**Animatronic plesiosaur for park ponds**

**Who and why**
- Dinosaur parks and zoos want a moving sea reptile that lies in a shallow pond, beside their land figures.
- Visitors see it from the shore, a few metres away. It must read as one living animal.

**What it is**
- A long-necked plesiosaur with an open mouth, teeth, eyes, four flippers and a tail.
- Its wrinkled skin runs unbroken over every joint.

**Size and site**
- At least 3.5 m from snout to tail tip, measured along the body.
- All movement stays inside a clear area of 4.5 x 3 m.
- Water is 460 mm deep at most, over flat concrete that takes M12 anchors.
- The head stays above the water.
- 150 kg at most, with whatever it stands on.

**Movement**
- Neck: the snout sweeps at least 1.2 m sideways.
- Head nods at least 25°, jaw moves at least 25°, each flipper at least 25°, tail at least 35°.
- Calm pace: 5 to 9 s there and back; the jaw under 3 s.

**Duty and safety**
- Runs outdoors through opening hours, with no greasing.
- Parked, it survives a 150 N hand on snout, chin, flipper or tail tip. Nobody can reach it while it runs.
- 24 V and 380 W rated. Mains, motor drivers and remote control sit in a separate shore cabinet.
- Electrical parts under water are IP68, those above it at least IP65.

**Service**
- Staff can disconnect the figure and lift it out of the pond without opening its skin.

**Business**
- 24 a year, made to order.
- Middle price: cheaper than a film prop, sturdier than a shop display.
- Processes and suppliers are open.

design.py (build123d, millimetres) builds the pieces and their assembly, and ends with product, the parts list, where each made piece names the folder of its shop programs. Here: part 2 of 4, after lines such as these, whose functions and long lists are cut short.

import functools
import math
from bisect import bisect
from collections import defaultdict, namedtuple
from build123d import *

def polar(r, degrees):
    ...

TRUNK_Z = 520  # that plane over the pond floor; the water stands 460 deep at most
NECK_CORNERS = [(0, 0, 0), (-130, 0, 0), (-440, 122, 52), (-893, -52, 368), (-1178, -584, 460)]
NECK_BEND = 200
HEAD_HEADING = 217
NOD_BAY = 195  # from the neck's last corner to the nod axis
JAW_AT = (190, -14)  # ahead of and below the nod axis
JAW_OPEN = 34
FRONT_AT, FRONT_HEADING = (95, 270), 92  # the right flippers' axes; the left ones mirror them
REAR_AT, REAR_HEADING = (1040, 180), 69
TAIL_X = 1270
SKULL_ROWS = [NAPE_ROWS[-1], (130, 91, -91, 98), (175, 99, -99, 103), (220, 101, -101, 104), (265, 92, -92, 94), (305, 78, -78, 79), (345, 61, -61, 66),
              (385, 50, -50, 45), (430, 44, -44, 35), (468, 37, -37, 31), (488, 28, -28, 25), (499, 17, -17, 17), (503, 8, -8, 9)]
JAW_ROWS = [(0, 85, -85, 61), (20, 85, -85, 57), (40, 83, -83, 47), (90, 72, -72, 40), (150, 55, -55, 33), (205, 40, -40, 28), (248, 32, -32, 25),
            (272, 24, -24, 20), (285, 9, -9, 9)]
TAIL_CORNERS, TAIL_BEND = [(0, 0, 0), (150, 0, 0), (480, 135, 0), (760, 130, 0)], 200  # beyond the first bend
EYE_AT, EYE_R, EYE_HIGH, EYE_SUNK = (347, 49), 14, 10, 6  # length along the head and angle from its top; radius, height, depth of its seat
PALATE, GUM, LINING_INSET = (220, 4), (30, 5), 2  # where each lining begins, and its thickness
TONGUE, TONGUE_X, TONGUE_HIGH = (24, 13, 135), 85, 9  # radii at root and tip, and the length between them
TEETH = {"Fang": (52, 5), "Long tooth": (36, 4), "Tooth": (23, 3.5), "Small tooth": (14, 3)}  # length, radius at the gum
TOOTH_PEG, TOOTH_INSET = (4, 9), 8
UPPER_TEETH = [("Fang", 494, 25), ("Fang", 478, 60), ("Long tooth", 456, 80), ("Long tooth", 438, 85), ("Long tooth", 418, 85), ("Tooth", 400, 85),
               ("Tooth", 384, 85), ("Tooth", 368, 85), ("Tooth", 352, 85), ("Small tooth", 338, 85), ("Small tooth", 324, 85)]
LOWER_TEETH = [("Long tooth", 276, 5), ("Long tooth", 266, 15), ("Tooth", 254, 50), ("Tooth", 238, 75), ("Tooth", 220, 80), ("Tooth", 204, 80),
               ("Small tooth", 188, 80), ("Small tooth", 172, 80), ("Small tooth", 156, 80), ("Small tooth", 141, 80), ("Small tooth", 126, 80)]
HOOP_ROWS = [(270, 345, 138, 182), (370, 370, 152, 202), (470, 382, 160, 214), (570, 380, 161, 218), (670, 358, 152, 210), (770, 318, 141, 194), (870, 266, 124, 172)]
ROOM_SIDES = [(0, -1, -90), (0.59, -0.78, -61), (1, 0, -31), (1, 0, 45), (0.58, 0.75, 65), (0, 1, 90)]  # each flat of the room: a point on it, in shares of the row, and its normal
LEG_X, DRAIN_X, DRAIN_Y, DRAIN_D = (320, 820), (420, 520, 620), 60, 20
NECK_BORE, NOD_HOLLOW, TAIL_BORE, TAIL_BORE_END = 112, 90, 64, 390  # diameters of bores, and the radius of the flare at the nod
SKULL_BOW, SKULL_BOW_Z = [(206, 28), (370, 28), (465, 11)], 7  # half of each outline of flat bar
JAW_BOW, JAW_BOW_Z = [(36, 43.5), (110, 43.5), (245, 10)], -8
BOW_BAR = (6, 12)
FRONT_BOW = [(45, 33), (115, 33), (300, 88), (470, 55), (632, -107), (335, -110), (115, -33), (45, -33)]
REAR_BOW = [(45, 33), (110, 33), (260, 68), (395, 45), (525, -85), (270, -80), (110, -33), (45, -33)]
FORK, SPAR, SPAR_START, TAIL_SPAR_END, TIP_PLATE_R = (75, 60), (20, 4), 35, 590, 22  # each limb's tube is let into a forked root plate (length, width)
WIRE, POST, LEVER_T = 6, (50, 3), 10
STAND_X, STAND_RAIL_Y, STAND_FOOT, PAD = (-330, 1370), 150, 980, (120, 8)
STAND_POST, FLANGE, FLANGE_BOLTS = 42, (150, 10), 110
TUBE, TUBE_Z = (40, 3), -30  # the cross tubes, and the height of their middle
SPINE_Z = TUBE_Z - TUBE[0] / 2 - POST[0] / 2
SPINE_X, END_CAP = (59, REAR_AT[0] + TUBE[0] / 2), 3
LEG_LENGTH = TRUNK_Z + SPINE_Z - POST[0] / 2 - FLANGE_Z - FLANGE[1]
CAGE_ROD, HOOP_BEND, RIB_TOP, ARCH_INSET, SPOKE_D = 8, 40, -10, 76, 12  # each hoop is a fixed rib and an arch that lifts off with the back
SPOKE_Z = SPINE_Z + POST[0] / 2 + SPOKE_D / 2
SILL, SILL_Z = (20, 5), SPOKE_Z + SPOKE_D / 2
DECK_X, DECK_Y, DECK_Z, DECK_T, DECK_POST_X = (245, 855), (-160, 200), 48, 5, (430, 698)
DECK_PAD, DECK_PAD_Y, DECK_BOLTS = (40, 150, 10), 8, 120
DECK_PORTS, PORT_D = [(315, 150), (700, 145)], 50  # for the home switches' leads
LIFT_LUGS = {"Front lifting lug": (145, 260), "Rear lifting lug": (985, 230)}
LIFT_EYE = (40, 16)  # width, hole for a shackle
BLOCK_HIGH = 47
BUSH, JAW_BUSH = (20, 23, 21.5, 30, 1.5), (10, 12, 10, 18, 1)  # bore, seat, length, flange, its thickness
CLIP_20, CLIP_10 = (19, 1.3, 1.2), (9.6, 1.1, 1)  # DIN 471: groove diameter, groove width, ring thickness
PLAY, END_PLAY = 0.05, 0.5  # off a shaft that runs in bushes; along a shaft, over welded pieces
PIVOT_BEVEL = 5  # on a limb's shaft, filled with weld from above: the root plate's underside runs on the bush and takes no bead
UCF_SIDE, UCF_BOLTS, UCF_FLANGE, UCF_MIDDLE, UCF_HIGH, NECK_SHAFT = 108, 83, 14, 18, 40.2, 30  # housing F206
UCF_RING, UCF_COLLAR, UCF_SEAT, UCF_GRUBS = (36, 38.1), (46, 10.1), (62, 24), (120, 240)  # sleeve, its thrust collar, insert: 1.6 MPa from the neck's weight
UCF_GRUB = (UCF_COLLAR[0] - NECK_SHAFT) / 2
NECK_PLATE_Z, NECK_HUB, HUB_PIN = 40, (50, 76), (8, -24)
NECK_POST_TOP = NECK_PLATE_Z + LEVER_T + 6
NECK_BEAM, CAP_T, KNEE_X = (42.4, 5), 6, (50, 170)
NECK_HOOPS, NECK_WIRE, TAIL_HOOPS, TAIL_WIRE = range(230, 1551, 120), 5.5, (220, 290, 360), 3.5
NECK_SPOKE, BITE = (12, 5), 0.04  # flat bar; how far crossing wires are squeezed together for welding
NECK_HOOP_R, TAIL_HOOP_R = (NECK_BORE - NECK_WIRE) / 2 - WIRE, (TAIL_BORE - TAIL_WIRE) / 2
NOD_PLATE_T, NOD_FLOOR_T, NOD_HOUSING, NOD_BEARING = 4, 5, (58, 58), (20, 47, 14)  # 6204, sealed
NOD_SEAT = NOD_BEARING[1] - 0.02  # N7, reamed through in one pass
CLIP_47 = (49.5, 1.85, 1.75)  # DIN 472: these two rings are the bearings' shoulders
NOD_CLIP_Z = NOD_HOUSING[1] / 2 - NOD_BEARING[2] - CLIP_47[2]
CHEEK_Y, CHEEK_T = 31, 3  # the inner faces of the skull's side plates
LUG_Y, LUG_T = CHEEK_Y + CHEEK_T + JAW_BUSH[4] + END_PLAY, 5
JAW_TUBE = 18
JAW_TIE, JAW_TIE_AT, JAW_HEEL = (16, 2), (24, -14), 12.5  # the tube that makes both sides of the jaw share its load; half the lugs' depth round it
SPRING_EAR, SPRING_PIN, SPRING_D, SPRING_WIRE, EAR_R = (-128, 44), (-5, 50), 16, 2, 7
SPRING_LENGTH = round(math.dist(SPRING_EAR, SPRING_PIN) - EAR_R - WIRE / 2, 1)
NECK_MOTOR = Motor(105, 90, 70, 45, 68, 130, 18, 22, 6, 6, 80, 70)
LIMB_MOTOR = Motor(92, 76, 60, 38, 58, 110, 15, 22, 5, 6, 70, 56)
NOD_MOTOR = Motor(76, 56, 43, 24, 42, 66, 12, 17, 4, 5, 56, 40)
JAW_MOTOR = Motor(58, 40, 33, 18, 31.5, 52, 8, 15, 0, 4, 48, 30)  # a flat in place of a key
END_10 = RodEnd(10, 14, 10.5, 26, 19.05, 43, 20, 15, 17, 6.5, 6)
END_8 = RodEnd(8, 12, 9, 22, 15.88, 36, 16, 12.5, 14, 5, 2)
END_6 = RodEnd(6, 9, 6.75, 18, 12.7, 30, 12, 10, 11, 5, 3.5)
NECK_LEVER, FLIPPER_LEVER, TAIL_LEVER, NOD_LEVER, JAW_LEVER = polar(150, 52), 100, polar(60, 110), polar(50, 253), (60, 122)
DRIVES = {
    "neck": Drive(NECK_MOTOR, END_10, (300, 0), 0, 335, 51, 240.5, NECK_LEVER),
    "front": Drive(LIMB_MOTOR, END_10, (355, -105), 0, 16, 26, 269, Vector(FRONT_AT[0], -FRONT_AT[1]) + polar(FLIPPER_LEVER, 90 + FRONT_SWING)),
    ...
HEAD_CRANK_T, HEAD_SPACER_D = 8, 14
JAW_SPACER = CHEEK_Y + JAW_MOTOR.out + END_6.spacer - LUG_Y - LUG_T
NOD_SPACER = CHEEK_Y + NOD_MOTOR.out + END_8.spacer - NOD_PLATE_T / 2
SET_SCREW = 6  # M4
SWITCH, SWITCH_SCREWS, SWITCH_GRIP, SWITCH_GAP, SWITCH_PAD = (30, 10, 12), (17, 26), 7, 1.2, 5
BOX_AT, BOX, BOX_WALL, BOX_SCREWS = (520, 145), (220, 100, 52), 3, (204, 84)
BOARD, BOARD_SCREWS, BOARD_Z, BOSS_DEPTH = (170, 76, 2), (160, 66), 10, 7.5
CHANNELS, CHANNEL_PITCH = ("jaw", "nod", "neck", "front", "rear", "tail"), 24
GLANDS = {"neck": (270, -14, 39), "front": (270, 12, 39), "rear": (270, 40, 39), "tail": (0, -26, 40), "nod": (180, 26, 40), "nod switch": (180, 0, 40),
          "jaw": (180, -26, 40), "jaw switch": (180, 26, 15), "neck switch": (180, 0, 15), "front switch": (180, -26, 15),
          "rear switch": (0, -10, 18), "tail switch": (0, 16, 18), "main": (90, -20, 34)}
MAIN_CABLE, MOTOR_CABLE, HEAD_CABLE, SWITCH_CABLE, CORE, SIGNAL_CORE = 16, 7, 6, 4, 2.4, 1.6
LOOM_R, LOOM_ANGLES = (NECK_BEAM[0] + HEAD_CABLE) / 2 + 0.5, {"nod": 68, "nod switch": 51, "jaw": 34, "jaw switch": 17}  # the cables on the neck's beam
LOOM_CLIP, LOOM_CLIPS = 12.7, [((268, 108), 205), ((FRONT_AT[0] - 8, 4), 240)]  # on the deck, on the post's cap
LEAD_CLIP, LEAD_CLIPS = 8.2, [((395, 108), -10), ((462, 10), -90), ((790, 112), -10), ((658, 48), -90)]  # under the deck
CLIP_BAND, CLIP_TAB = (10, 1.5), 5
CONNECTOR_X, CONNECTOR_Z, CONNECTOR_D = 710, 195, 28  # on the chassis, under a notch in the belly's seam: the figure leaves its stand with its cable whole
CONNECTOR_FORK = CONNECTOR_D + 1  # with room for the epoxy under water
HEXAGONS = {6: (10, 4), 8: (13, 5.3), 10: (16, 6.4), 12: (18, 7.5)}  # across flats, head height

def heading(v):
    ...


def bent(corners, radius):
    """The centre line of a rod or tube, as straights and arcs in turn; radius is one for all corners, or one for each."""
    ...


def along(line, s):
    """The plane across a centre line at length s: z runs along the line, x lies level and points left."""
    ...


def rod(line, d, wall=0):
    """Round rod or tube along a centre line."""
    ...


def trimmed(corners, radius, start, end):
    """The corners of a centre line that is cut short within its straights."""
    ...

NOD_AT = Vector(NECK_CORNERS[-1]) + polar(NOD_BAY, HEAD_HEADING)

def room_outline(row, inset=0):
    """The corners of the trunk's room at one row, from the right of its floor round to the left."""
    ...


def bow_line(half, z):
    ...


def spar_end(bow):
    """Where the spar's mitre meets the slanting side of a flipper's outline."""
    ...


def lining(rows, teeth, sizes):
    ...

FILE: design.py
def make_palate():
    return lining(SKULL_ROWS, UPPER_TEETH, PALATE)


def make_gum():
    return lining(JAW_ROWS, LOWER_TEETH, GUM)


def make_tongue():
    with BuildPart() as part:
        extrude(lobes(((0, 0), TONGUE[0]), ((TONGUE[2], 0), TONGUE[1])), amount=TONGUE_HIGH, dir=(0, 0, 1))
        fillet(part.edges().group_by(Axis.Z)[-1], TONGUE_HIGH - 1)
        with Locations(Plane.YZ.shift_origin((0, 0, TONGUE_HIGH + 4.5))):
            Cylinder(6, 3 * TONGUE[2], mode=Mode.SUBTRACT)  # its furrow
    return part.part


def tooth(kind):
    """A cone that leans toward +x and curves back upright, on a peg that is glued into the gum."""
    length, r = TEETH[kind]
    with BuildPart() as part:
        for share, size, lean in ((0, r, 0), (0.25, 0.95 * r, 0.12), (0.5, 0.8 * r, 0.2), (0.75, 0.55 * r, 0.24), (1, 0.7, 0.24)):
            with BuildSketch(Plane((lean * length, 0, share * length))):
                RegularPolygon(size, 16)  # round within 0.1
        loft(ruled=True)
        Cylinder(TOOTH_PEG[0] / 2 - 0.05, TOOTH_PEG[1] - 0.5, align=(Align.CENTER, Align.CENTER, Align.MAX))
        chamfer(part.edges().sort_by(Axis.Z)[0], 0.4)
    return part.part


def make_fang():
    return tooth("Fang")


def make_long_tooth():
    return tooth("Long tooth")


def make_tooth():
    return tooth("Tooth")


def make_small_tooth():
    return tooth("Small tooth")


def make_eye():
    """A flat-backed acrylic eye, as sold."""
    radius = (EYE_R ** 2 + EYE_HIGH ** 2) / (2 * EYE_HIGH)
    with BuildPart() as part:
        with Locations((0, 0, EYE_HIGH - radius)):
            Sphere(radius, rotation=(0, 90, 0))
        split(bisect_by=Plane.XY)
    return part.part


# ================================================================ stock shapes
UP = (Align.CENTER, Align.CENTER, Align.MIN)
DOWN = (Align.CENTER, Align.CENTER, Align.MAX)


def box_tube(size, length):
    with BuildPart() as part:
        with BuildSketch():
            RectangleRounded(size[0], size[0], size[1] + 1)
            RectangleRounded(size[0] - 2 * size[1], size[0] - 2 * size[1], 1, mode=Mode.SUBTRACT)
        extrude(amount=length)
    return part.part


def bar(d, length, wall=0, start=0, end=0):
    """Round bar or tube along z; start and end are mitres toward x."""
    with BuildPart() as part:
        with BuildSketch(Plane.XY.offset(-d)):
            Circle(d / 2)
            if wall:
                Circle(d / 2 - wall, mode=Mode.SUBTRACT)
        extrude(amount=length + 2 * d)
        split(bisect_by=Plane((0, 0, 0), z_dir=(-math.tan(math.radians(start)), 0, 1)))
        split(bisect_by=Plane((0, 0, length), z_dir=(math.tan(math.radians(end)), 0, -1)))
    return part.part


def lobes(*circles):
    """The face that a band encloses when it is drawn anticlockwise round circles (middle, radius)."""
    circles = [(Vector(c), r) for c, r in circles]
    leave = [heading(b - a) - math.degrees(math.acos((r - s) / (b - a).length)) for (a, r), (b, s) in zip(circles, circles[1:] + circles[:1])]
    edges = []
    for k, ((a, r), (b, s)) in enumerate(zip(circles, circles[1:] + circles[:1])):
        turn = (leave[k] - leave[k - 1]) % 360
        edges += [Edge.make_three_point_arc(*(a + polar(r, leave[k - 1] + turn * u) for u in (0, 0.5, 1))), Edge.make_line(a + polar(r, leave[k]), b + polar(s, leave[k]))]
    return Face(Wire(edges))


def grid(along_x, along_y, x=0):
    return [Vector(x + i * along_x / 2, j * along_y / 2) for i in (-1, 1) for j in (-1, 1)]


def plate(outline, thick, *holes):
    """A flat piece on z = 0; holes are (diameter, places)."""
    with BuildPart() as part:
        extrude(outline, amount=thick, dir=(0, 0, 1))
        for d, places in holes:
            with Locations(*places):
                Hole(d / 2)
    return part.part


def sleeve(outside, bore, length, edge=0.3):
    with BuildPart() as part:
        Cylinder(outside / 2, length, align=UP)
        Hole(bore / 2)
        chamfer([rim for rim in part.edges().filter_by(GeomType.CIRCLE) if rim.arc_center.Z > edge or rim.radius > bore / 2 + edge], edge)
    return part.part


def shaft(d, length, head=None, groove=None):
    """A shaft from z = 0 up to its chamfered tip. head: diameter and height under z = 0; groove: where a circlip's groove begins, its diameter and width."""
    with BuildPart() as part:
        Cylinder(d / 2, length, align=UP)
        chamfer(part.edges().sort_by(Axis.Z)[-1], 1)
        if head:
            Cylinder(head[0] / 2, head[1], align=DOWN)
        if groove:
            with BuildSketch(Plane.XY.offset(groove[0])):
                Circle(d)
                Circle(groove[1] / 2, mode=Mode.SUBTRACT)
            extrude(amount=groove[2], mode=Mode.SUBTRACT)
    return part.part


# ================================================================ stand
def make_floor_pad():
    """Takes one M12 anchor."""
    return plate(RectangleRounded(PAD[0], PAD[0], 10), PAD[1], (14, [(0, 30)]))


def make_stand_foot():
    return box_tube(POST, STAND_FOOT)


def make_stand_rail():
    return box_tube(POST, STAND_X[1] - STAND_X[0])


def make_stand_bearer():
    return box_tube(POST, 2 * STAND_RAIL_Y - POST[0])


def make_stand_post():
    return box_tube(POST, STAND_POST)


def make_post_flange():
    return plate(RectangleRounded(FLANGE[0], FLANGE[0], 12), FLANGE[1], (13, grid(FLANGE_BOLTS, FLANGE_BOLTS)))


def make_tube_cap():
    """Every tube that stands in the water is welded shut."""
    return plate(RectangleRounded(POST[0], POST[0], POST[1] + 1), END_CAP)


# ================================================================ chassis
def make_spine():
    return box_tube(POST, SPINE_X[1] - SPINE_X[0])


def make_leg():
    return box_tube(POST, LEG_LENGTH)


def make_connector_bracket():
    """A fork on the rear leg, which the connector slides into with its cable on."""
    nose = 20
    with BuildSketch() as outline:
        with Locations((-nose, 0)):
            RectangleRounded(LEG_X[1] - POST[0] / 2 - CONNECTOR_X + nose, 46, 2, align=(Align.MIN, Align.CENTER))
        Circle(CONNECTOR_FORK / 2, mode=Mode.SUBTRACT)
        Rectangle(nose, CONNECTOR_FORK, align=(Align.MAX, Align.CENTER), mode=Mode.SUBTRACT)
    return plate(outline.sketch, DECK_T)


def make_shoulder_tube():
    return box_tube(TUBE, 2 * FRONT_AT[1] - TUBE[0])


def make_hip_tube():
    return box_tube(TUBE, 2 * REAR_AT[1] - TUBE[0])


def make_rump_tube():
    return box_tube(TUBE, TAIL_X - REAR_AT[0] - TUBE[0])


def make_neck_post():
    return box_tube(TUBE, NECK_POST_TOP - TUBE_Z - TUBE[0] / 2)


def make_neck_post_cap():
    return plate(RectangleRounded(TUBE[0], TUBE[0], TUBE[1] + 1), DECK_T, (4, [Vector(LOOM_CLIPS[1][0]) - Vector(FRONT_AT[0], 0)]))  # M4


def make_neck_knee():
    """One on each side of the neck's post leads the moment from the upper bearing plate over the shoulder tube into the spine."""
    front, back, over, foot = FRONT_AT[0] - 15, FRONT_AT[0] + TUBE[0] / 2 + 0.3, TUBE_Z + TUBE[0] / 2 + 0.3, TUBE_Z - TUBE[0] / 2
    with BuildSketch() as outline:
        Polygon((KNEE_X[0], NECK_PLATE_Z), (KNEE_X[0], NECK_PLATE_Z - 8), (front, LEVER_T), (front, over), (back, over), (back, foot), (KNEE_X[1], foot),
                (KNEE_X[1], foot + 8), (back, NECK_PLATE_Z), align=None)
    return plate(outline.sketch, DECK_T)


def make_deck_post():
    return box_tube(TUBE, DECK_Z - DECK_PAD[2] - SPINE_Z - POST[0] / 2)


def deck_bolts(*posts):
    return [Vector(x, DECK_PAD_Y + side * DECK_BOLTS / 2) for x in posts for side in (1, -1)]


def make_deck_pad():
    return plate(Pos(0, DECK_PAD_Y) * RectangleRounded(*DECK_PAD[:2], 8), DECK_PAD[2], (8, deck_bolts(0)))  # M8


def lifting_lug(piece):
    """Stands on the spine and reaches out through the back."""
    high = LIFT_LUGS[piece][1]
    with BuildSketch() as outline:
        Rectangle(LIFT_EYE[0], high, align=(Align.CENTER, Align.MIN))
        with Locations((0, high)):
            Circle(LIFT_EYE[0] / 2)
    return plate(outline.sketch, LEVER_T, (LIFT_EYE[1], [(0, high)]))


def make_front_lifting_lug():
    return lifting_lug("Front lifting lug")


def make_rear_lifting_lug():
    return lifting_lug("Rear lifting lug")


def make_pivot_block():
    with BuildPart() as part:
        Box(TUBE[0], TUBE[0], BLOCK_HIGH, align=DOWN)
        Hole(BUSH[1] / 2)  # H7, for two pressed bushes
        chamfer(part.edges().filter_by(GeomType.CIRCLE), 0.5)
    return part.part


def make_neck_bearing_plate():
    """The face of an F206 flange unit: four M10 on an 83 square."""
    with BuildSketch() as outline:
        with Locations((-UCF_SIDE / 2, 0)):
            RectangleRounded(UCF_SIDE / 2 + FRONT_AT[0] - TUBE[0] / 2, UCF_SIDE, 10, align=(Align.MIN, Align.CENTER))
    return plate(outline.sketch, LEVER_T, (10, grid(UCF_BOLTS, UCF_BOLTS)), (NECK_SHAFT + 15, [(0, 0)]))


def motor_pilot(motor):
    """Wider than the key sweeps, so that the key passes the pilot's hole and turns clear of its rim."""
    return motor.shaft + max(motor.key, 5)


def motor_screws(drive):
    m = drive.motor
    return [Vector(drive.at) + p.rotate(Axis.Z, drive.can) for p in grid(m.along, m.across, m.length / 2 - m.end)]


def crank_nose(drive):
    return 1.5 * drive.end.d - 1


def switch_face(drive):
    return Vector(drive.at) + polar(drive.throw + crank_nose(drive) + SWITCH_GAP, drive.switch)


def switch_screws(drive):
    return [switch_face(drive) + polar(s, drive.switch) for s in SWITCH_SCREWS]


def drive_holes(*names):
    """What a plate needs for a gearmotor's pilot and screws, and for its home switch (tapped M3)."""
    drives = [DRIVES[name] for name in names]
    return [hole for d in drives for hole in ((motor_pilot(d.motor) + 0.5, [d.at]), (d.motor.screw + 0.6, motor_screws(d)), (3, switch_screws(d)))]


def make_motor_deck():
    with BuildSketch() as outline:
        with Locations((DECK_X[0], DECK_Y[0])):
            RectangleRounded(DECK_X[1] - DECK_X[0], DECK_Y[1] - DECK_Y[0], 50, align=Align.MIN)
        with Locations((570, -45)):
            RectangleRounded(190, 150, 30, mode=Mode.SUBTRACT)
    clips = [Vector(at) for at, _ in (LOOM_CLIPS[0], *LEAD_CLIPS)]
    return plate(outline.sketch, DECK_T, (PORT_D, DECK_PORTS), (4, box_feet() + clips), (9, deck_bolts(*DECK_POST_X)),
                 *drive_holes("neck", "front", "rear", "tail"))


def box_feet():
    return [Vector(BOX_AT) + p for p in grid(BOX[0] + 16, BOX[1] - 12)]


def hoop_line(k, upper):
    """The arch that stands on the sills, or the rib that hangs from a spoke."""
    ring = room_outline((0, *HOOP_ROWS[k][1:]), CAGE_ROD / 2)
    if upper:
        y = HOOP_ROWS[k][1] - ARCH_INSET
        half = [Vector(0, y, SILL_Z + SILL[1]), ring[4] + (ring[3] - ring[4]) * (y - ring[4].Y) / (ring[3].Y - ring[4].Y), ring[4]]
    else:
        half = [ring[1] + (ring[2] - ring[1]) * (RIB_TOP - ring[1].Z) / (ring[2].Z - ring[1].Z), ring[1], ring[0]]
    return bent(half + [(0, -p.Y, p.Z) for p in half[::-1]], HOOP_BEND)


def make_sill():
    """Ties the arches' feet together and lies on the spokes; turned over, it serves the left side."""
    middle = [(x, wide - ARCH_INSET) for x, wide, *_ in HOOP_ROWS]
    middle = [(middle[0][0] - 15, middle[0][1]), *middle, (middle[-1][0] + 15, middle[-1][1])]
    with BuildSketch() as outline:
        Polygon(*[(x, y - SILL[0] / 2) for x, y in middle], *[(x, y + SILL[0] / 2) for x, y in middle[::-1]], align=None)
        fillet(outline.vertices().group_by(Axis.X)[0] + outline.vertices().group_by(Axis.X)[-1], 5)
    return plate(outline.sketch, SILL[1])


def spoke_length(k):
    low, side = room_outline(HOOP_ROWS[k], CAGE_ROD)[1:3]
    return math.floor(20 * (low.Y + (side.Y - low.Y) * (SPOKE_Z - low.Z) / (side.Z - low.Z))) / 10


def trunk_spoke(k):
    mitre = ROOM_SIDES[2][2]
    return bar(SPOKE_D, spoke_length(k), start=mitre, end=-mitre)


def trunk_stringer_line(flat, share):
    """A rod that crosses the inside of each hoop on one of its flats, at a share of that flat's length."""
    sides = [Edge.make_line(*room_outline(row, CAGE_ROD / 2)[flat:flat + 2]) for row in HOOP_ROWS]
    inward = Vector(1, 0, 0).cross(sides[0] % 0)
    points = [side @ share + inward * CAGE_ROD for side in sides]
    longer = lambda end, before: end + (end - before).normalized() * 12
    for _ in range(4):  # its bends settle onto the hoops
        line = bent([longer(points[0], points[1]), *points[1:-1], longer(points[-1], points[-2])], HOOP_BEND)
        points = [p + inward * (CAGE_ROD - Wire(line).distance_to(side)) for p, side in zip(points, sides)]
    return line


STRINGER_FLATS = {"Bilge stringer right": (0, 0.5), "Back stringer right": (4, 0.3), "Back stringer left": (4, 0.7), "Bilge stringer left": (8, 0.5)}


def make_trunk_rib_1():
    return rod(hoop_line(0, upper=False), CAGE_ROD)


def make_trunk_rib_2():
    return rod(hoop_line(1, upper=False), CAGE_ROD)


def make_trunk_rib_3():
    return rod(hoop_line(2, upper=False), CAGE_ROD)


def make_trunk_rib_4():
    return rod(hoop_line(3, upper=False), CAGE_ROD)


def make_trunk_rib_5():
    return rod(hoop_line(4, upper=False), CAGE_ROD)


def make_trunk_rib_6():
    return rod(hoop_line(5, upper=False), CAGE_ROD)


def make_trunk_rib_7():
    return rod(hoop_line(6, upper=False), CAGE_ROD)


def make_trunk_arch_1():
    return rod(hoop_line(0, upper=True), CAGE_ROD)


def make_trunk_arch_2():
    return rod(hoop_line(1, upper=True), CAGE_ROD)


def make_trunk_arch_3():
    return rod(hoop_line(2, upper=True), CAGE_ROD)


def make_trunk_arch_4():
    return rod(hoop_line(3, upper=True), CAGE_ROD)


def make_trunk_arch_5():
    return rod(hoop_line(4, upper=True), CAGE_ROD)


def make_trunk_arch_6():
    return rod(hoop_line(5, upper=True), CAGE_ROD)


def make_trunk_arch_7():
    return rod(hoop_line(6, upper=True), CAGE_ROD)


def make_trunk_spoke_1():
    return trunk_spoke(0)


def make_trunk_spoke_2():
    return trunk_spoke(1)


def make_trunk_spoke_3():
    return trunk_spoke(2)


def make_trunk_spoke_4():
    return trunk_spoke(3)


def make_trunk_spoke_5():
    return trunk_spoke(4)


def make_trunk_spoke_6():
    return trunk_spoke(5)


def make_trunk_spoke_7():
    return trunk_spoke(6)


def make_bilge_stringer_right():
    return rod(trunk_stringer_line(*STRINGER_FLATS["Bilge stringer right"]), CAGE_ROD)


def make_back_stringer_right():
    return rod(trunk_stringer_line(*STRINGER_FLATS["Back stringer right"]), CAGE_ROD)


def make_back_stringer_left():
    return rod(trunk_stringer_line(*STRINGER_FLATS["Back stringer left"]), CAGE_ROD)


def make_bilge_stringer_left():
    return rod(trunk_stringer_line(*STRINGER_FLATS["Bilge stringer left"]), CAGE_ROD)


# ================================================================ neck
def make_neck_hub():
    with BuildPart() as part:
        Box(NECK_HUB[0], NECK_HUB[0], NECK_HUB[1])
        Hole(NECK_SHAFT / 2)  # H7
        chamfer(part.edges().filter_by(GeomType.CIRCLE).sort_by(Axis.Z)[-1], 1)
        with Locations(Plane.XZ.shift_origin((0, 0, HUB_PIN[1]))):
            Hole(HUB_PIN[0] / 2)
    return part.part


NECK_SHAFT_TOP = NECK_PLATE_Z + LEVER_T + UCF_HIGH
SHAFTS = {  # diameter, length, head, circlip groove
    "neck": (NECK_SHAFT - 0.02, 2 * NECK_SHAFT_TOP + 1.6, (36, 5), None),
    "pivot": (BUSH[0] - PLAY, 65, None, (LEVER_T + BLOCK_HIGH + 2 * BUSH[4] + END_PLAY, *CLIP_20[:2])),
    "nod": (NOD_BEARING[0] - 0.02, 73, (25, 3), (2 * (CHEEK_Y + CHEEK_T) + END_PLAY, *CLIP_20[:2])),
    "jaw": (JAW_BUSH[0] - PLAY, 86, (15, 2.5), (2 * (LUG_Y + LUG_T) + END_PLAY, *CLIP_10[:2])),
}


def make_neck_shaft():
    with BuildPart() as part:
        add(shaft(*SHAFTS["neck"]))
        with Locations(Plane.XZ.shift_origin((0, 0, NECK_SHAFT_TOP - HUB_PIN[1]))):
            Hole(HUB_PIN[0] / 2)
    return part.part


def make_neck_lever():
    with BuildSketch() as outline:
        add(lobes((NECK_LEVER.normalized() * 33, 20), (NECK_LEVER, 14)))
        Rectangle(NECK_HUB[0] + 0.2, NECK_HUB[0] + 0.2, mode=Mode.SUBTRACT)
    return plate(outline.sketch, LEVER_T, (END_10.d, [NECK_LEVER]))


def neck_beam_line():
    return bent([(-NECK_HUB[0] / 2, 0, 0), *NECK_CORNERS[1:]], NECK_BEND)


def make_neck_beam():
    return rod(neck_beam_line(), *NECK_BEAM)


def make_beam_cap():
    with BuildSketch() as outline:
        Circle(NECK_BEAM[0] / 2)
        Rectangle(NECK_BEAM[0], NOD_HOUSING[0] / 2 + NOD_FLOOR_T + 5, align=(Align.CENTER, Align.MAX))
        fillet(outline.vertices().group_by(Axis.Y)[0], 3)
    return plate(outline.sketch, CAP_T, (CAP_T, [(11, 0)]))  # vent


def ring(r, d):
    # rolled, and closed by a butt weld that is not drawn
    with BuildPart() as part:
        Torus(r, d / 2)
    return part.part


def make_neck_hoop():
    return ring(NECK_HOOP_R, NECK_WIRE)


def make_neck_spoke():
    with BuildPart() as part:
        Box(*NECK_SPOKE, NECK_HOOP_R - NECK_WIRE / 2 - NECK_BEAM[0] / 2, align=UP)
    return part.part


def neck_stringer_line(turn):
    """A rod that keeps its distance from the beam through every bend, at an angle round it."""
    corners = trimmed(NECK_CORNERS, NECK_BEND, NECK_HOOPS[0] - 15, NECK_HOOPS[-1] + 15)
    ways = [(b - a).normalized() for a, b in zip(corners, corners[1:])]
    off = Vector(0, 0, 1).cross(ways[0]).normalized().rotate(Axis((0, 0, 0), ways[0]), turn) * ((NECK_BORE - WIRE) / 2 - BITE)
    points, radii = [corners[0] + off], []
    for corner, u, v in zip(corners[1:], ways, ways[1:]):
        points.append(corner + off - u * (off.dot(u + v) / u.dot(u + v)))
        radii.append(NECK_BEND - off.dot(u.cross(v).cross(u).normalized()))
        off = off.rotate(Axis((0, 0, 0), u.cross(v)), u.get_angle(v))
    return bent([*points, corners[-1] + off], radii)


NECK_STRINGERS = {"Neck stringer left": 0, "Neck stringer top": 90, "Neck stringer right": 180, "Neck stringer bottom": 270}


def make_neck_stringer_left():
    return rod(neck_stringer_line(NECK_STRINGERS["Neck stringer left"]), WIRE)


def make_neck_stringer_top():
    return rod(neck_stringer_line(NECK_STRINGERS["Neck stringer top"]), WIRE)


def make_neck_stringer_right():
    return rod(neck_stringer_line(NECK_STRINGERS["Neck stringer right"]), WIRE)


def make_neck_stringer_bottom():
    return rod(neck_stringer_line(NECK_STRINGERS["Neck stringer bottom"]), WIRE)


def on_cap(y, z):
    """The x of the face of the beam's cap, in the head's frame."""
    cap = (Vector(NECK_CORNERS[-1]) - Vector(NECK_CORNERS[-2])).normalized().rotate(Axis.Z, -HEAD_HEADING)
    return -NOD_BAY + (CAP_T - cap.Y * y - cap.Z * z) / cap.X


def make_nod_floor():
    """Makes an angle section of the nod plate, so that the head is held sideways too. Its left edge steps in for the rod."""
    tail = lambda y: (on_cap(y, -NOD_HOUSING[0] / 2 - NOD_FLOOR_T), y)
    with BuildSketch() as outline:
        Polygon(tail(23), tail(-15), (-150, -26), (6, -26), (6, 14), (-165, 14), align=None)
    return plate(outline.sketch, NOD_FLOOR_T)


def make_nod_plate():
    """Carries the nod motor, the balance spring's ear and, in its forked end, the bearing housing. Its tail is cut to the slant of the beam's cap."""
    tail = lambda z: (on_cap(-NOD_PLATE_T / 2, z), z)
    with BuildSketch() as outline:
        Polygon(tail(19), tail(-NOD_HOUSING[0] / 2), (-16, -NOD_HOUSING[0] / 2), (-16, 20), (-98, 29), (-172, 29), align=None)
        add(lobes(((SPRING_EAR[0] - 8, 14), 14), (SPRING_EAR, EAR_R)))
        Circle(NOD_HOUSING[0] / 2 + 0.1, mode=Mode.SUBTRACT)
    return plate(outline.sketch, NOD_PLATE_T, (5, [SPRING_EAR]), *drive_holes("nod"))


def make_nod_housing():
    with BuildPart() as part:
        Cylinder(NOD_HOUSING[0] / 2, NOD_HOUSING[1])
        Cylinder(NOD_SEAT / 2, NOD_HOUSING[1], mode=Mode.SUBTRACT)
        with Locations(Plane.XY.offset(NOD_CLIP_Z), Plane.YX.offset(NOD_CLIP_Z)):
            Cylinder(CLIP_47[0] / 2, CLIP_47[1], align=UP, mode=Mode.SUBTRACT)
        mouths = [e for e in part.edges().filter_by(GeomType.CIRCLE) if abs(e.center().Z) > NOD_HOUSING[1] / 2 - 0.1]
        chamfer(mouths, 0.5)
    return part.part


def make_nod_shaft():
    return shaft(*SHAFTS["nod"])


def make_balance_spring():
    return bar(SPRING_D, SPRING_LENGTH, SPRING_WIRE)  # its hooks go through the nod plate's ear and round the spring bar


# ================================================================ head and jaw
def cheek_outline():
    with BuildSketch() as outline:
        add(lobes(((0, 0), 19), (JAW_AT, 15), ((226, SKULL_BOW_Z + 1), 7), ((90, 26), 9), ((40, 26), 9)))
        add(lobes(((0, 0), 18), (SPRING_PIN, 8)))
        add(lobes(((0, 0), 18), (NOD_LEVER, 11)))
        with Locations((JAW_AT[0] + 17, 2)):
            Rectangle(40, 40, align=(Align.MIN, Align.MAX), mode=Mode.SUBTRACT)  # clears the palate
    return outline.sketch


CHEEK_HOLES = [(NOD_BEARING[0], [(0, 0)]), (JAW_TUBE + 0.2, [JAW_AT]), (WIRE + 0.2, [SPRING_PIN]), (END_8.d + 0.6, [NOD_LEVER]), (26, [(148, 0)])]


def make_cheek_plate_right():
    return plate(cheek_outline(), CHEEK_T, *CHEEK_HOLES, (34, [(52, 6), (102, 5)]))


def make_cheek_plate_left():
    """Also the jaw motor's bracket."""
    return plate(cheek_outline(), CHEEK_T, *CHEEK_HOLES, *drive_holes("jaw"))


def make_jaw_tube():
    return sleeve(JAW_TUBE, JAW_BUSH[1], 2 * (CHEEK_Y + CHEEK_T))


def make_spring_bar():
    return bar(WIRE, 2 * (CHEEK_Y + CHEEK_T))


def bar_on_edge(line):
    with BuildPart() as part:
        with BuildSketch(along(line, 0)):
            Rectangle(*BOW_BAR)
        sweep(path=Wire(line))
    return part.part


def make_skull_bow():
    return bar_on_edge(bow_line(SKULL_BOW, SKULL_BOW_Z))


def make_jaw_bow():
    return bar_on_edge(bow_line(JAW_BOW, JAW_BOW_Z))


def jaw_lug_outline():
    with BuildSketch() as outline:
        add(lobes(((0, 0), 11), (JAW_TIE_AT, JAW_HEEL)))
        add(lobes((JAW_TIE_AT, JAW_HEEL), ((80, JAW_BOW_Z), BOW_BAR[1] / 2)))
    return outline.sketch


def make_jaw_lug():
    return plate(jaw_lug_outline(), LUG_T, (JAW_BUSH[0], [(0, 0)]))


def make_jaw_lever():
    with BuildSketch() as outline:
        add(jaw_lug_outline())
        add(lobes(((0, 0), 10), (polar(*JAW_LEVER), 10)))  # leaves room for the weld round the spacer
    return plate(outline.sketch, LUG_T, (JAW_BUSH[0], [(0, 0)]), (END_6.d + 0.2, [polar(*JAW_LEVER)]))


def make_jaw_tie():
    return bar(JAW_TIE[0], 2 * LUG_Y, JAW_TIE[1])


def make_jaw_pin():
    return shaft(*SHAFTS["jaw"])


# ================================================================ flippers and tail
def root_eyes(turn, tie, driven):
    """A flipper's lever eyes, in its own frame: one for the tie rod and, on the left flipper, one that points inward for the crank's rod."""
    return [polar(FLIPPER_LEVER, way - turn) for way in (tie, -90)[:1 + driven]]


ROOT_EYES = {"Front root plate right": root_eyes(FRONT_HEADING, 0, False), "Front root plate left": root_eyes(FRONT_HEADING, 0, True),
             "Rear root plate right": root_eyes(REAR_HEADING, 180, False), "Rear root plate left": root_eyes(REAR_HEADING, 180, True), "Tail root plate": [TAIL_LEVER]}


def root_plate(eyes):
    with BuildSketch() as outline:
        Circle(FORK[1] / 2)
        Rectangle(*FORK, align=(Align.MIN, Align.CENTER))
        with Locations((SPAR_START, 0)):
            Rectangle(FORK[0], SPAR[0] + 0.1, align=(Align.MIN, Align.CENTER), mode=Mode.SUBTRACT)
        for eye in eyes:
            add(lobes(((0, 0), 17), (eye, 13)))
    return plate(outline.sketch, LEVER_T, (BUSH[0] + 0.1, [(0, 0)]), (END_10.d, eyes))


def make_front_root_plate_right():
    return root_plate(ROOT_EYES["Front root plate right"])


def make_front_root_plate_left():
    return root_plate(ROOT_EYES["Front root plate left"])


def make_rear_root_plate_right():
    return root_plate(ROOT_EYES["Rear root plate right"])


def make_rear_root_plate_left():
    return root_plate(ROOT_EYES["Rear root plate left"])


def make_tail_root_plate():
    return root_plate(ROOT_EYES["Tail root plate"])


def make_pivot_shaft():
    with BuildPart() as part:
        add(shaft(*SHAFTS["pivot"]))
        chamfer(part.edges().sort_by(Axis.Z)[0], PIVOT_BEVEL)
    return part.part


def spar_length(bow):
    return round(spar_end(bow) - SPAR_START - 0.1, 1)


def make_front_spar():
    return bar(SPAR[0], spar_length(FRONT_BOW), SPAR[1], end=45)


def make_rear_spar():
    return bar(SPAR[0], spar_length(REAR_BOW), SPAR[1], end=45)


def flipper_bow_line(bow):
    return bent(bow, 2 * WIRE)


def make_front_flipper_bow():
    return rod(flipper_bow_line(FRONT_BOW), WIRE)


def make_rear_flipper_bow():
    return rod(flipper_bow_line(REAR_BOW), WIRE)


def tip_plate(bow):
    """Carries the flipper's tip, from the spar's side into the outline's outermost bend."""
    tip = flipper_bow_line(bow)[7]
    with BuildSketch() as outline:
        add(lobes(((spar_end(bow) + SPAR[0] / 2 - TIP_PLATE_R * math.sqrt(2), -SPAR[0] / 2), TIP_PLATE_R), (tip.arc_center, tip.radius - WIRE / 2)))
        split(bisect_by=Plane.XZ.offset(SPAR[0] / 2))
    return plate(outline.sketch, WIRE)


def make_front_tip_plate():
    return tip_plate(FRONT_BOW)


def make_rear_tip_plate():
    return tip_plate(REAR_BOW)


def tail_spar_line():
    return bent(trimmed(TAIL_CORNERS, TAIL_BEND, SPAR_START, TAIL_SPAR_END), TAIL_BEND)


def make_tail_spar():
    return rod(tail_spar_line(), *SPAR)


def make_tail_hoop():
    return ring(TAIL_HOOP_R, TAIL_WIRE)


def make_tail_spoke():
    return bar(TAIL_WIRE, TAIL_HOOP_R - TAIL_WIRE / 2 - SPAR[0] / 2)


# ================================================================ cranks and rods
def crank_hub(drive):
    return drive.motor.shaft / 2 + drive.motor.key / 2 + SET_SCREW


def crank_thick(drive):
    return LEVER_T if drive.end is END_10 else HEAD_CRANK_T


def keyway_floor(motor):
    return motor.shaft / 2 + motor.key / 2 - 0.2  # DIN 6885


def crank_blank(drive):
    outline = lobes(((0, 0), crank_hub(drive)), ((drive.throw, 0), crank_nose(drive)))
    return plate(outline, crank_thick(drive), (drive.motor.shaft, [(0, 0)]), (drive.end.d, [(drive.throw, 0)]))


def crank(drive):
    """The pin lies toward +x; keyway and set screw lie opposite."""
    m, thick = drive.motor, crank_thick(drive)
    with BuildPart() as part:
        add(crank_blank(drive))
        if m.key:
            Box(keyway_floor(m), m.key, thick, align=(Align.MAX, Align.CENTER, Align.MIN), mode=Mode.SUBTRACT)
        with Locations(Plane((0, 0, thick / 2), z_dir=(-1, 0, 0))):
            Cylinder(2, 2 * crank_hub(drive), align=UP, mode=Mode.SUBTRACT)  # M4
    return part.part


def make_neck_crank():
    return crank(DRIVES["neck"])


def make_flipper_crank():
    return crank(DRIVES["front"])


def make_tail_crank():
    return crank(DRIVES["tail"])


def make_nod_crank():
    return crank(DRIVES["nod"])


def make_jaw_crank():
    return crank(DRIVES["jaw"])


RODS = {f"{name.capitalize()} rod": (drive.end, drive.rod) for name, drive in DRIVES.items()}
RODS.update({"Front tie rod": (END_10, 2 * FRONT_AT[1]), "Rear tie rod": (END_10, 2 * REAR_AT[1])})


def rod_start(end):
    return end.reach - 1.5 * end.d


def link_rod(end, centres):
    return bar(end.d, centres - 2 * rod_start(end))


def make_neck_rod():
    return link_rod(*RODS["Neck rod"])


def make_front_rod():
    return link_rod(*RODS["Front rod"])


def make_rear_rod():
    return link_rod(*RODS["Rear rod"])


def make_tail_rod():
    return link_rod(*RODS["Tail rod"])


def make_nod_rod():
    return link_rod(*RODS["Nod rod"])


def make_jaw_rod():
    return link_rod(*RODS["Jaw rod"])


def make_front_tie_rod():
    return link_rod(*RODS["Front tie rod"])


def make_rear_tie_rod():
    return link_rod(*RODS["Rear tie rod"])


def make_rod_spacer():
    return sleeve(15, END_10.d + 0.2, END_10.spacer)


def make_small_rod_spacer():
    return sleeve(HEAD_SPACER_D, END_6.d + 0.2, END_6.spacer)


def make_jaw_rod_spacer():
    """Welded to the jaw's lever, so that the bolt bends only beyond it."""
    return sleeve(HEAD_SPACER_D, END_6.d + 0.2, JAW_SPACER)


def make_nod_pin_spacer():
    return sleeve(HEAD_SPACER_D, END_8.d + 0.2, END_8.spacer)


def make_nod_rod_spacer():
    """Reaches across to the right cheek, so that the nod's rod pulls in double shear."""
    return sleeve(HEAD_SPACER_D, END_8.d + 0.2, NOD_SPACER)


def make_switch_pad():
    """Brings a home switch's face level with its crank."""
    return plate(RectangleRounded(SWITCH[0] + 3, SWITCH[1] + 4, 2, align=(Align.MIN, Align.CENTER)), SWITCH_PAD, (3.4, [(x, 0) for x in SWITCH_SCREWS]))


def make_drive_board():
    return plate(RectangleRounded(*BOARD[:2], 3), BOARD[2], (3.2, grid(*BOARD_SCREWS)))


def channel_x(name):
    return (CHANNELS.index(name) - (len(CHANNELS) - 1) / 2) * CHANNEL_PITCH


# ================================================================ bought units
def motor_socket(m):
    """The sealed M12 socket: on the can's end, or on its side where the motor is small."""
    back = m.length - m.end + m.can_length
    if m.can > 50:
        return Plane((back, 0, m.height / 2), x_dir=(0, 1, 0), z_dir=(1, 0, 0))
    return Plane((back - 14, m.can / 2 + 1, m.height / 2), x_dir=(-1, 0, 0), z_dir=(0, 1, 0))


def gearmotor(m):
    """The mounting face lies on z = 0, the shaft points down and the can toward +x."""
    middle = m.length / 2 - m.end
    with BuildPart() as part:
        with BuildSketch():
            with Locations((middle, 0)):
                RectangleRounded(m.length, m.width, m.screw)
        extrude(amount=m.height)
        chamfer(part.edges().group_by(Axis.Z)[-1], 0.4)
        Cylinder(motor_pilot(m) / 2, 1, align=DOWN)  # pilot round the shaft's seal
        with Locations(Plane((m.length - m.end, 0, m.height / 2), z_dir=(1, 0, 0))):
            Cylinder(m.can / 2, m.can_length, align=UP)
        chamfer(part.edges().sort_by(Axis.X)[-1], 2)
        with Locations(motor_socket(m)):
            Cylinder(7.5, 4, align=DOWN)
            Cylinder(6, 7, align=UP)
        with Locations((0, 0, -1)):
            Cylinder(m.shaft / 2 + 0.05, m.height - 3, align=UP, mode=Mode.SUBTRACT)
        with Locations(*grid(m.along, m.across, middle)):
            Cylinder(m.screw / 2, 2 * m.screw, align=UP, mode=Mode.SUBTRACT)
    return part.part


def gearmotor_shaft(m):
    with BuildPart() as part:
        with Locations((0, 0, -m.out)):
            Cylinder(m.shaft / 2 - 0.01, m.out + m.height - 4.1, align=UP)
        chamfer(part.edges().sort_by(Axis.Z)[0], 0.5)
        with Locations((1 - m.shaft / 2, 0, -m.out)):
            if m.key:
                Box(keyway_floor(m) + 0.7 - m.shaft / 2, m.key - 0.02, m.out - 5, align=(Align.MAX, Align.CENTER, Align.MIN))
            else:
                Box(2, m.shaft, m.out - 3, align=(Align.MAX, Align.CENTER, Align.MIN), mode=Mode.SUBTRACT)
    return part.part


def make_neck_gearmotor():
    return gearmotor(NECK_MOTOR)


def make_neck_gearmotor_shaft():
    return gearmotor_shaft(NECK_MOTOR)


def make_limb_gearmotor():
    return gearmotor(LIMB_MOTOR)


def make_limb_gearmotor_shaft():
    return gearmotor_shaft(LIMB_MOTOR)

def make_nod_gearmotor():
    return gearmotor(NOD_MOTOR)


def make_nod_gearmotor_shaft():
    return gearmotor_shaft(NOD_MOTOR)


def make_jaw_gearmotor():
    return gearmotor(JAW_MOTOR)


def make_jaw_gearmotor_shaft():
    return gearmotor_shaft(JAW_MOTOR)


PLUG_OUTLET = (22, 0, 13)


def make_motor_plug():
    """An angled, keyed M12 plug, moulded on its cable."""
    with BuildPart() as part:
        Cylinder(7.5, 19, align=UP)
        with Locations(Plane((0, 0, PLUG_OUTLET[2]), z_dir=(1, 0, 0))):
            Cylinder(4.5, PLUG_OUTLET[0], align=UP)
        Cylinder(6, 7.5, align=UP, mode=Mode.SUBTRACT)
    return part.part


def make_home_switch():
    """A potted inductive switch; its face lies on x = 0."""
    with BuildPart() as part:
        Box(*SWITCH, align=(Align.MIN, Align.CENTER, Align.MIN))
        with Locations(*[(x, 0, SWITCH[2]) for x in SWITCH_SCREWS]):
            CounterBoreHole(1.6, 3, SWITCH[2] - SWITCH_GRIP)
    return part.part


def rod_end(e):
    """The bore runs along z and the shank toward +x."""
    with BuildPart() as part:
        Cylinder(e.eye / 2, e.eye_wide)
        with Locations(Plane.YZ.offset(e.reach)):
            Cylinder(e.shank / 2, e.reach - e.eye / 2 - 5, align=DOWN)
        Box(e.eye / 2 + 6, 0.66 * e.shank, e.eye_wide - 0.5, align=(Align.MIN, Align.CENTER, Align.CENTER))
        with BuildSketch(Plane.YZ.offset(e.reach)):
            RegularPolygon(e.flats / 2, 6, major_radius=False)
        extrude(amount=-e.hexagon)
        with Locations(Plane.YZ.offset(e.reach)):
            Cylinder(e.d / 2, e.thread, align=DOWN, mode=Mode.SUBTRACT)
        Sphere(e.ball / 2 + 0.03, mode=Mode.SUBTRACT)
    return part.part


def rod_end_ball(e):
    with BuildPart() as part:
        Sphere(e.ball / 2)
        Box(e.eye, e.eye, e.wide, mode=Mode.INTERSECT)
        Hole(e.d / 2)
    return part.part


def make_rod_end():
    return rod_end(END_10)


def make_rod_end_ball():
    return rod_end_ball(END_10)


def make_nod_rod_end():
    return rod_end(END_8)


def make_nod_rod_end_ball():
    return rod_end_ball(END_8)


def make_small_rod_end():
    return rod_end(END_6)


def make_small_rod_end_ball():
    return rod_end_ball(END_6)


def make_neck_bearing():
    """The housing, of size F206."""
    flange = plate(RectangleRounded(UCF_SIDE, UCF_SIDE, 12.5), UCF_FLANGE, (12, grid(UCF_BOLTS, UCF_BOLTS)))
    with BuildPart() as part:
        add(flange)
        with Locations((0, 0, UCF_FLANGE)):
            Cone(39.5, 37, 17, align=UP)
        with Locations((0, 0, UCF_MIDDLE)):
            Sphere(UCF_SEAT[0] / 2 + 0.05, mode=Mode.SUBTRACT)
    return part.part


def make_neck_bearing_outer_ring():
    """The polymer insert, which aligns itself in the housing."""
    with BuildPart() as part:
        with Locations((0, 0, UCF_MIDDLE)):
            Sphere(UCF_SEAT[0] / 2)
            Cylinder(*UCF_SEAT, mode=Mode.INTERSECT)
        Hole(UCF_RING[0] / 2 + 0.05)
    return part.part


def grub_seats():
    """Where the inner ring's two grub screws bear on the shaft."""
    return [Plane(polar(NECK_SHAFT / 2, turn) + Vector(0, 0, UCF_HIGH - 5), z_dir=polar(1, turn)) for turn in UCF_GRUBS]


def make_neck_bearing_inner_ring():
    """The sleeve that is locked on the shaft and runs in the insert; its collar takes the thrust."""
    with BuildPart() as part:
        with Locations((0, 0, UCF_HIGH)):
            for d, length in (UCF_RING, UCF_COLLAR):
                Cylinder(d / 2, length, align=DOWN)
        Hole(NECK_SHAFT / 2)
        rims = part.edges().filter_by(GeomType.CIRCLE).group_by(Axis.Z)
        chamfer(rims[0] + rims[-1], 0.6)
        with Locations(*grub_seats()):
            Cylinder(3, 2 * UCF_GRUB + 2, mode=Mode.SUBTRACT)
    return part.part


def make_nod_bearing():
    return sleeve(NOD_BEARING[1], 28.7, NOD_BEARING[2])


def make_nod_bearing_inner_ring():
    return bar(28.6, NOD_BEARING[2], 4.3)


def make_nod_shim():
    """Takes up the room between bearing and cheek; its thickness is chosen to suit the welded skull."""
    return bar(28, CHEEK_Y - NOD_HOUSING[1] / 2, 3.95)


def bush(bore, seat, length, flange, thick):
    # sold oversize and drawn as it sits, pressed in
    with BuildPart() as part:
        Cylinder(seat / 2, length - thick, align=DOWN)
        chamfer(part.edges().sort_by(Axis.Z)[0], 0.5)
        Cylinder(flange / 2, thick, align=UP)
        Hole(bore / 2)
    return part.part


def make_pivot_bush():
    return bush(*BUSH)


def make_jaw_bush():
    return bush(*JAW_BUSH)


def circlip(groove, thick, wide, lug):
    with BuildSketch() as outline:
        with Locations((0, 0.2 * wide)):
            Circle(groove / 2 + 0.8 * wide)
        Rectangle(3 * lug, groove / 2 + lug, align=(Align.CENTER, Align.MAX))
        Circle(groove / 2 + lug - 0.1, mode=Mode.INTERSECT)
        Circle(groove / 2, mode=Mode.SUBTRACT)
        Rectangle(0.9 * lug, groove, align=(Align.CENTER, Align.MAX), mode=Mode.SUBTRACT)
    return plate(outline.sketch, thick, (0.4 * lug, [(side * lug, -math.sqrt((groove / 2 + lug / 2) ** 2 - lug ** 2)) for side in (1, -1)]))


def make_circlip():
    return circlip(CLIP_20[0], CLIP_20[2], 2.6, 4)


def make_jaw_circlip():
    return circlip(CLIP_10[0], CLIP_10[2], 1.8, 3.3)


def make_bore_circlip():
    r, wide, lug = CLIP_47[0] / 2, 4.4, 6.4
    with BuildSketch() as outline:
        Circle(r)
        with Locations((0, -0.2 * wide)):
            Circle(r - 0.8 * wide, mode=Mode.SUBTRACT)
        Rectangle(3 * lug, r, align=(Align.CENTER, Align.MAX))
        Circle(r, mode=Mode.INTERSECT)
        Circle(r - lug, mode=Mode.SUBTRACT)
        Rectangle(1.2 * lug, r, align=(Align.CENTER, Align.MAX), mode=Mode.SUBTRACT)
    return plate(outline.sketch, CLIP_47[2], (2.5, [(side * lug, -math.sqrt((r - lug / 2) ** 2 - lug ** 2)) for side in (1, -1)]))


def make_hub_pin():
    return sleeve(HUB_PIN[0], HUB_PIN[0] - 3, NECK_HUB[0])


def gland_seat(name):
    turn, aside, z = GLANDS[name]
    return Plane(polar(BOX[turn // 90 % 2] / 2, turn) + polar(aside, turn + 90) + Vector(0, 0, z), x_dir=polar(1, turn + 90), z_dir=polar(1, turn))


def gland_thread(name):
    return 25 if name == "main" else 12


def make_junction_box():
    """A sealed polycarbonate box, ordered with its gland holes drilled."""
    with BuildPart() as part:
        with BuildSketch():
            RectangleRounded(*BOX[:2], 6)
        extrude(amount=BOX[2])
        with BuildSketch(Plane.XY.offset(BOX_WALL)):
            Rectangle(BOX[0] - 2 * BOX_WALL, BOX[1] - 2 * BOX_WALL)
            with Locations(*grid(BOX_SCREWS[0] + 6, BOX_SCREWS[1] + 6)):
                RectangleRounded(16, 16, 4, mode=Mode.SUBTRACT)
        extrude(amount=BOX[2], mode=Mode.SUBTRACT)
        with GridLocations(BOARD_SCREWS[0] / 2, BOARD_SCREWS[1], 3, 2):
            Cylinder(3.5, BOARD_Z, align=UP)
        with Locations(*[p - Vector(BOX_AT) for p in box_feet()]):
            Box(26, 11, BOX_WALL, align=UP)
            Hole(2.25, BOX_WALL)
        with Locations(*[p + Vector(0, 0, BOARD_Z) for p in grid(*BOARD_SCREWS)]):
            Hole(1.5, BOSS_DEPTH)
        with Locations(*[p + Vector(0, 0, BOX[2]) for p in grid(*BOX_SCREWS)]):
            Hole(2, 10)
        for name in GLANDS:
            with Locations(gland_seat(name)):
                Hole(gland_thread(name) / 2 + 0.1, BOX_WALL + 1)
    return part.part


def make_junction_box_lid():
    return plate(RectangleRounded(*BOX[:2], 6), BOX_WALL, (4.5, grid(*BOX_SCREWS)))


def gland(thread, length, flats, high, cable):
    # body, sealing ring, dome nut and the seal that closes on the cable are one solid
    with BuildPart() as part:
        Cylinder(flats / 2 - 0.5, high, align=UP)
        chamfer(part.edges().sort_by(Axis.Z)[-1], 2)
        for z, thick in ((1, 4), (8, high - 13)):
            with BuildSketch(Plane.XY.offset(z)):
                RegularPolygon(flats / 2, 6, major_radius=False)
            extrude(amount=thick)
        Cylinder(thread / 2, length, align=DOWN)
        Hole(cable / 2)
    return part.part


def make_gland():
    return gland(12, 7, 15, 21, 7)


def make_main_gland():
    return gland(25, 9, 30, 30, MAIN_CABLE + 1)


def make_gland_nut():
    return nut(12, 18, 5)


def make_main_gland_nut():
    return nut(25, 32, 6)


def make_grommet():
    with BuildPart() as part:
        Cylinder(PORT_D / 2 + 2, DECK_T + 5)
        Cylinder(PORT_D, DECK_T, mode=Mode.SUBTRACT)
        Cylinder(PORT_D / 2, DECK_T)
        Hole(PORT_D / 2 - 3)
    return part.part


def make_cable_tie():
    """Drawn tight round the neck's beam and its four cables."""
    band = lambda grow: lobes(((0, 0), NECK_BEAM[0] / 2 + grow), *[(polar(LOOM_R, turn), HEAD_CABLE / 2 + grow) for turn in sorted(LOOM_ANGLES.values())])
    with BuildSketch() as outline:
        add(band(1.3))
        with Locations((-NECK_BEAM[0] / 2 - 3, 0)):
            Rectangle(5.5, 8)
        add(band(0), mode=Mode.SUBTRACT)
    return plate(outline.sketch, 4.8)


def clip_eye(bore):
    return Vector(0, CLIP_TAB + bore / 2 + CLIP_BAND[1], bore / 2 + CLIP_BAND[1])


def p_clip(bore):
    """The screw stands on the origin, and the cables run along x."""
    wide, thick = CLIP_BAND
    eye = clip_eye(bore)
    with BuildPart() as part:
        with BuildSketch(Plane.YZ):
            with Locations((-CLIP_TAB, 0)):
                Rectangle(CLIP_TAB + eye.Y, 2 * thick, align=Align.MIN)
            with Locations((eye.Y, eye.Z)):
                Circle(bore / 2 + thick)
                Circle(bore / 2, mode=Mode.SUBTRACT)
        extrude(amount=wide / 2, both=True)
        Hole(2.2)
    return part.part


def make_loom_clip():
    return p_clip(LOOM_CLIP)


def make_lead_clip():
    return p_clip(LEAD_CLIP)


def make_base_connector():
    with BuildPart() as part:
        Cylinder(19, 4, align=UP)
        Cylinder(16, 24, align=UP)
        Cylinder(CONNECTOR_D / 2, 16, align=DOWN)
        Cylinder(11, 40, align=DOWN)
        with BuildSketch(Plane.XY.offset(10)):
            Circle(12.5)
            with Locations((0, 12.5)):
                Rectangle(3, 4, mode=Mode.SUBTRACT)  # key
        extrude(amount=14, mode=Mode.SUBTRACT)
    return part.part


def nut(d, flats, high, collar=0):
    with BuildPart() as part:
        with BuildSketch():
            RegularPolygon(flats / 2, 6, major_radius=False)
        extrude(amount=high)
        if collar:
            Cylinder(0.45 * flats, collar, align=UP)
        Hole(d / 2)
    return part.part


def hexagon_bolt(d, length):
    with BuildPart() as part:
        Cylinder(d / 2, length, align=DOWN)
        chamfer(part.edges().sort_by(Axis.Z)[0], 0.6)
        with BuildSketch():
            RegularPolygon(HEXAGONS[d][0] / 2, 6, major_radius=False)
        extrude(amount=HEXAGONS[d][1])
    return part.part


def socket_screw(d, length, key, head=0, high=0, button=False):
    with BuildPart() as part:
        Cylinder(d / 2, length, align=DOWN)
        if head:
            Cylinder(head / 2, high, align=UP)
        if button:
            chamfer(part.edges().sort_by(Axis.Z)[-1], 0.7 * high)
        with BuildSketch(Plane.XY.offset(high)):
            RegularPolygon(key / 2, 6, major_radius=False)
        extrude(amount=-0.45 * d, mode=Mode.SUBTRACT)
    return part.part


def make_connector_nut():
    return nut(CONNECTOR_D, 34, 6)


def make_flange_bolt():
    return hexagon_bolt(12, 40)


def make_flange_nut():
    return nut(12, 18, 10.8, 14.4)


def make_bearing_bolt():
    return hexagon_bolt(10, 25)


def make_deck_bolt():
    return hexagon_bolt(8, 16)


def make_bearing_grub_screw():
    return socket_screw(6, UCF_GRUB, 3)


def make_rod_bolt():
    return hexagon_bolt(10, 30)


def make_jam_nut():
    return nut(10, 16, 5)


def make_motor_bolt():
    return hexagon_bolt(6, 16)


def make_crank_pin_bolt():
    return hexagon_bolt(6, 20)


def make_nod_pin_bolt():
    return hexagon_bolt(8, 25)


def make_nod_lever_bolt():
    return hexagon_bolt(8, 80)


def make_nod_lever_nut():
    return nut(8, 13, 6.8, 9.2)


def make_nod_jam_nut():
    return nut(8, 13, 4)


def make_jaw_lever_bolt():
    return hexagon_bolt(6, 35)


def make_lever_nut():
    return nut(6, 10, 5.2, 7)


def make_small_jam_nut():
    return nut(6, 10, 3)


def make_nod_motor_screw():
    return socket_screw(5, 12, 3, 9.5, 2.75, button=True)


def make_button_screw():
    return socket_screw(4, 8, 2.5, 7.6, 2.2, button=True)


def make_set_screw():
    return socket_screw(4, SET_SCREW, 2)


def make_switch_screw():
    return socket_screw(3, 10, 2.5, 5.5, 3)


def make_long_switch_screw():
    return socket_screw(3, 16, 2.5, 5.5, 3)


def make_lid_screw():
    return socket_screw(4, 12, 2.5, 7.6, 2.2, button=True)


def make_board_screw():
    return socket_screw(3, 8, 2.5, 5.5, 3)


# ================================================================ where each copy stands, what holds it, and when it goes in
WORLD = Location()
TRUNK = Pos(0, 0, TRUNK_Z)
HEAD = TRUNK * Pos(NOD_AT) * Rot(0, 0, HEAD_HEADING)  # x to the snout, y to the animal's left
SIDE = HEAD * Rot(90, 0, 0)  # the plane of the nod and jaw linkages: y up, z to the animal's right
JAW = HEAD * Pos(JAW_AT[0], 0, JAW_AT[1]) * Rot(0, JAW_OPEN, 0)
TAIL = TRUNK * Pos(TAIL_X, 0)
JUNCTION = TRUNK * Pos(*BOX_AT, DECK_Z + DECK_T)
OVER = Rot(180, 0, 0)
CONNECTOR = Pos(CONNECTOR_X, 0, CONNECTOR_Z) * OVER
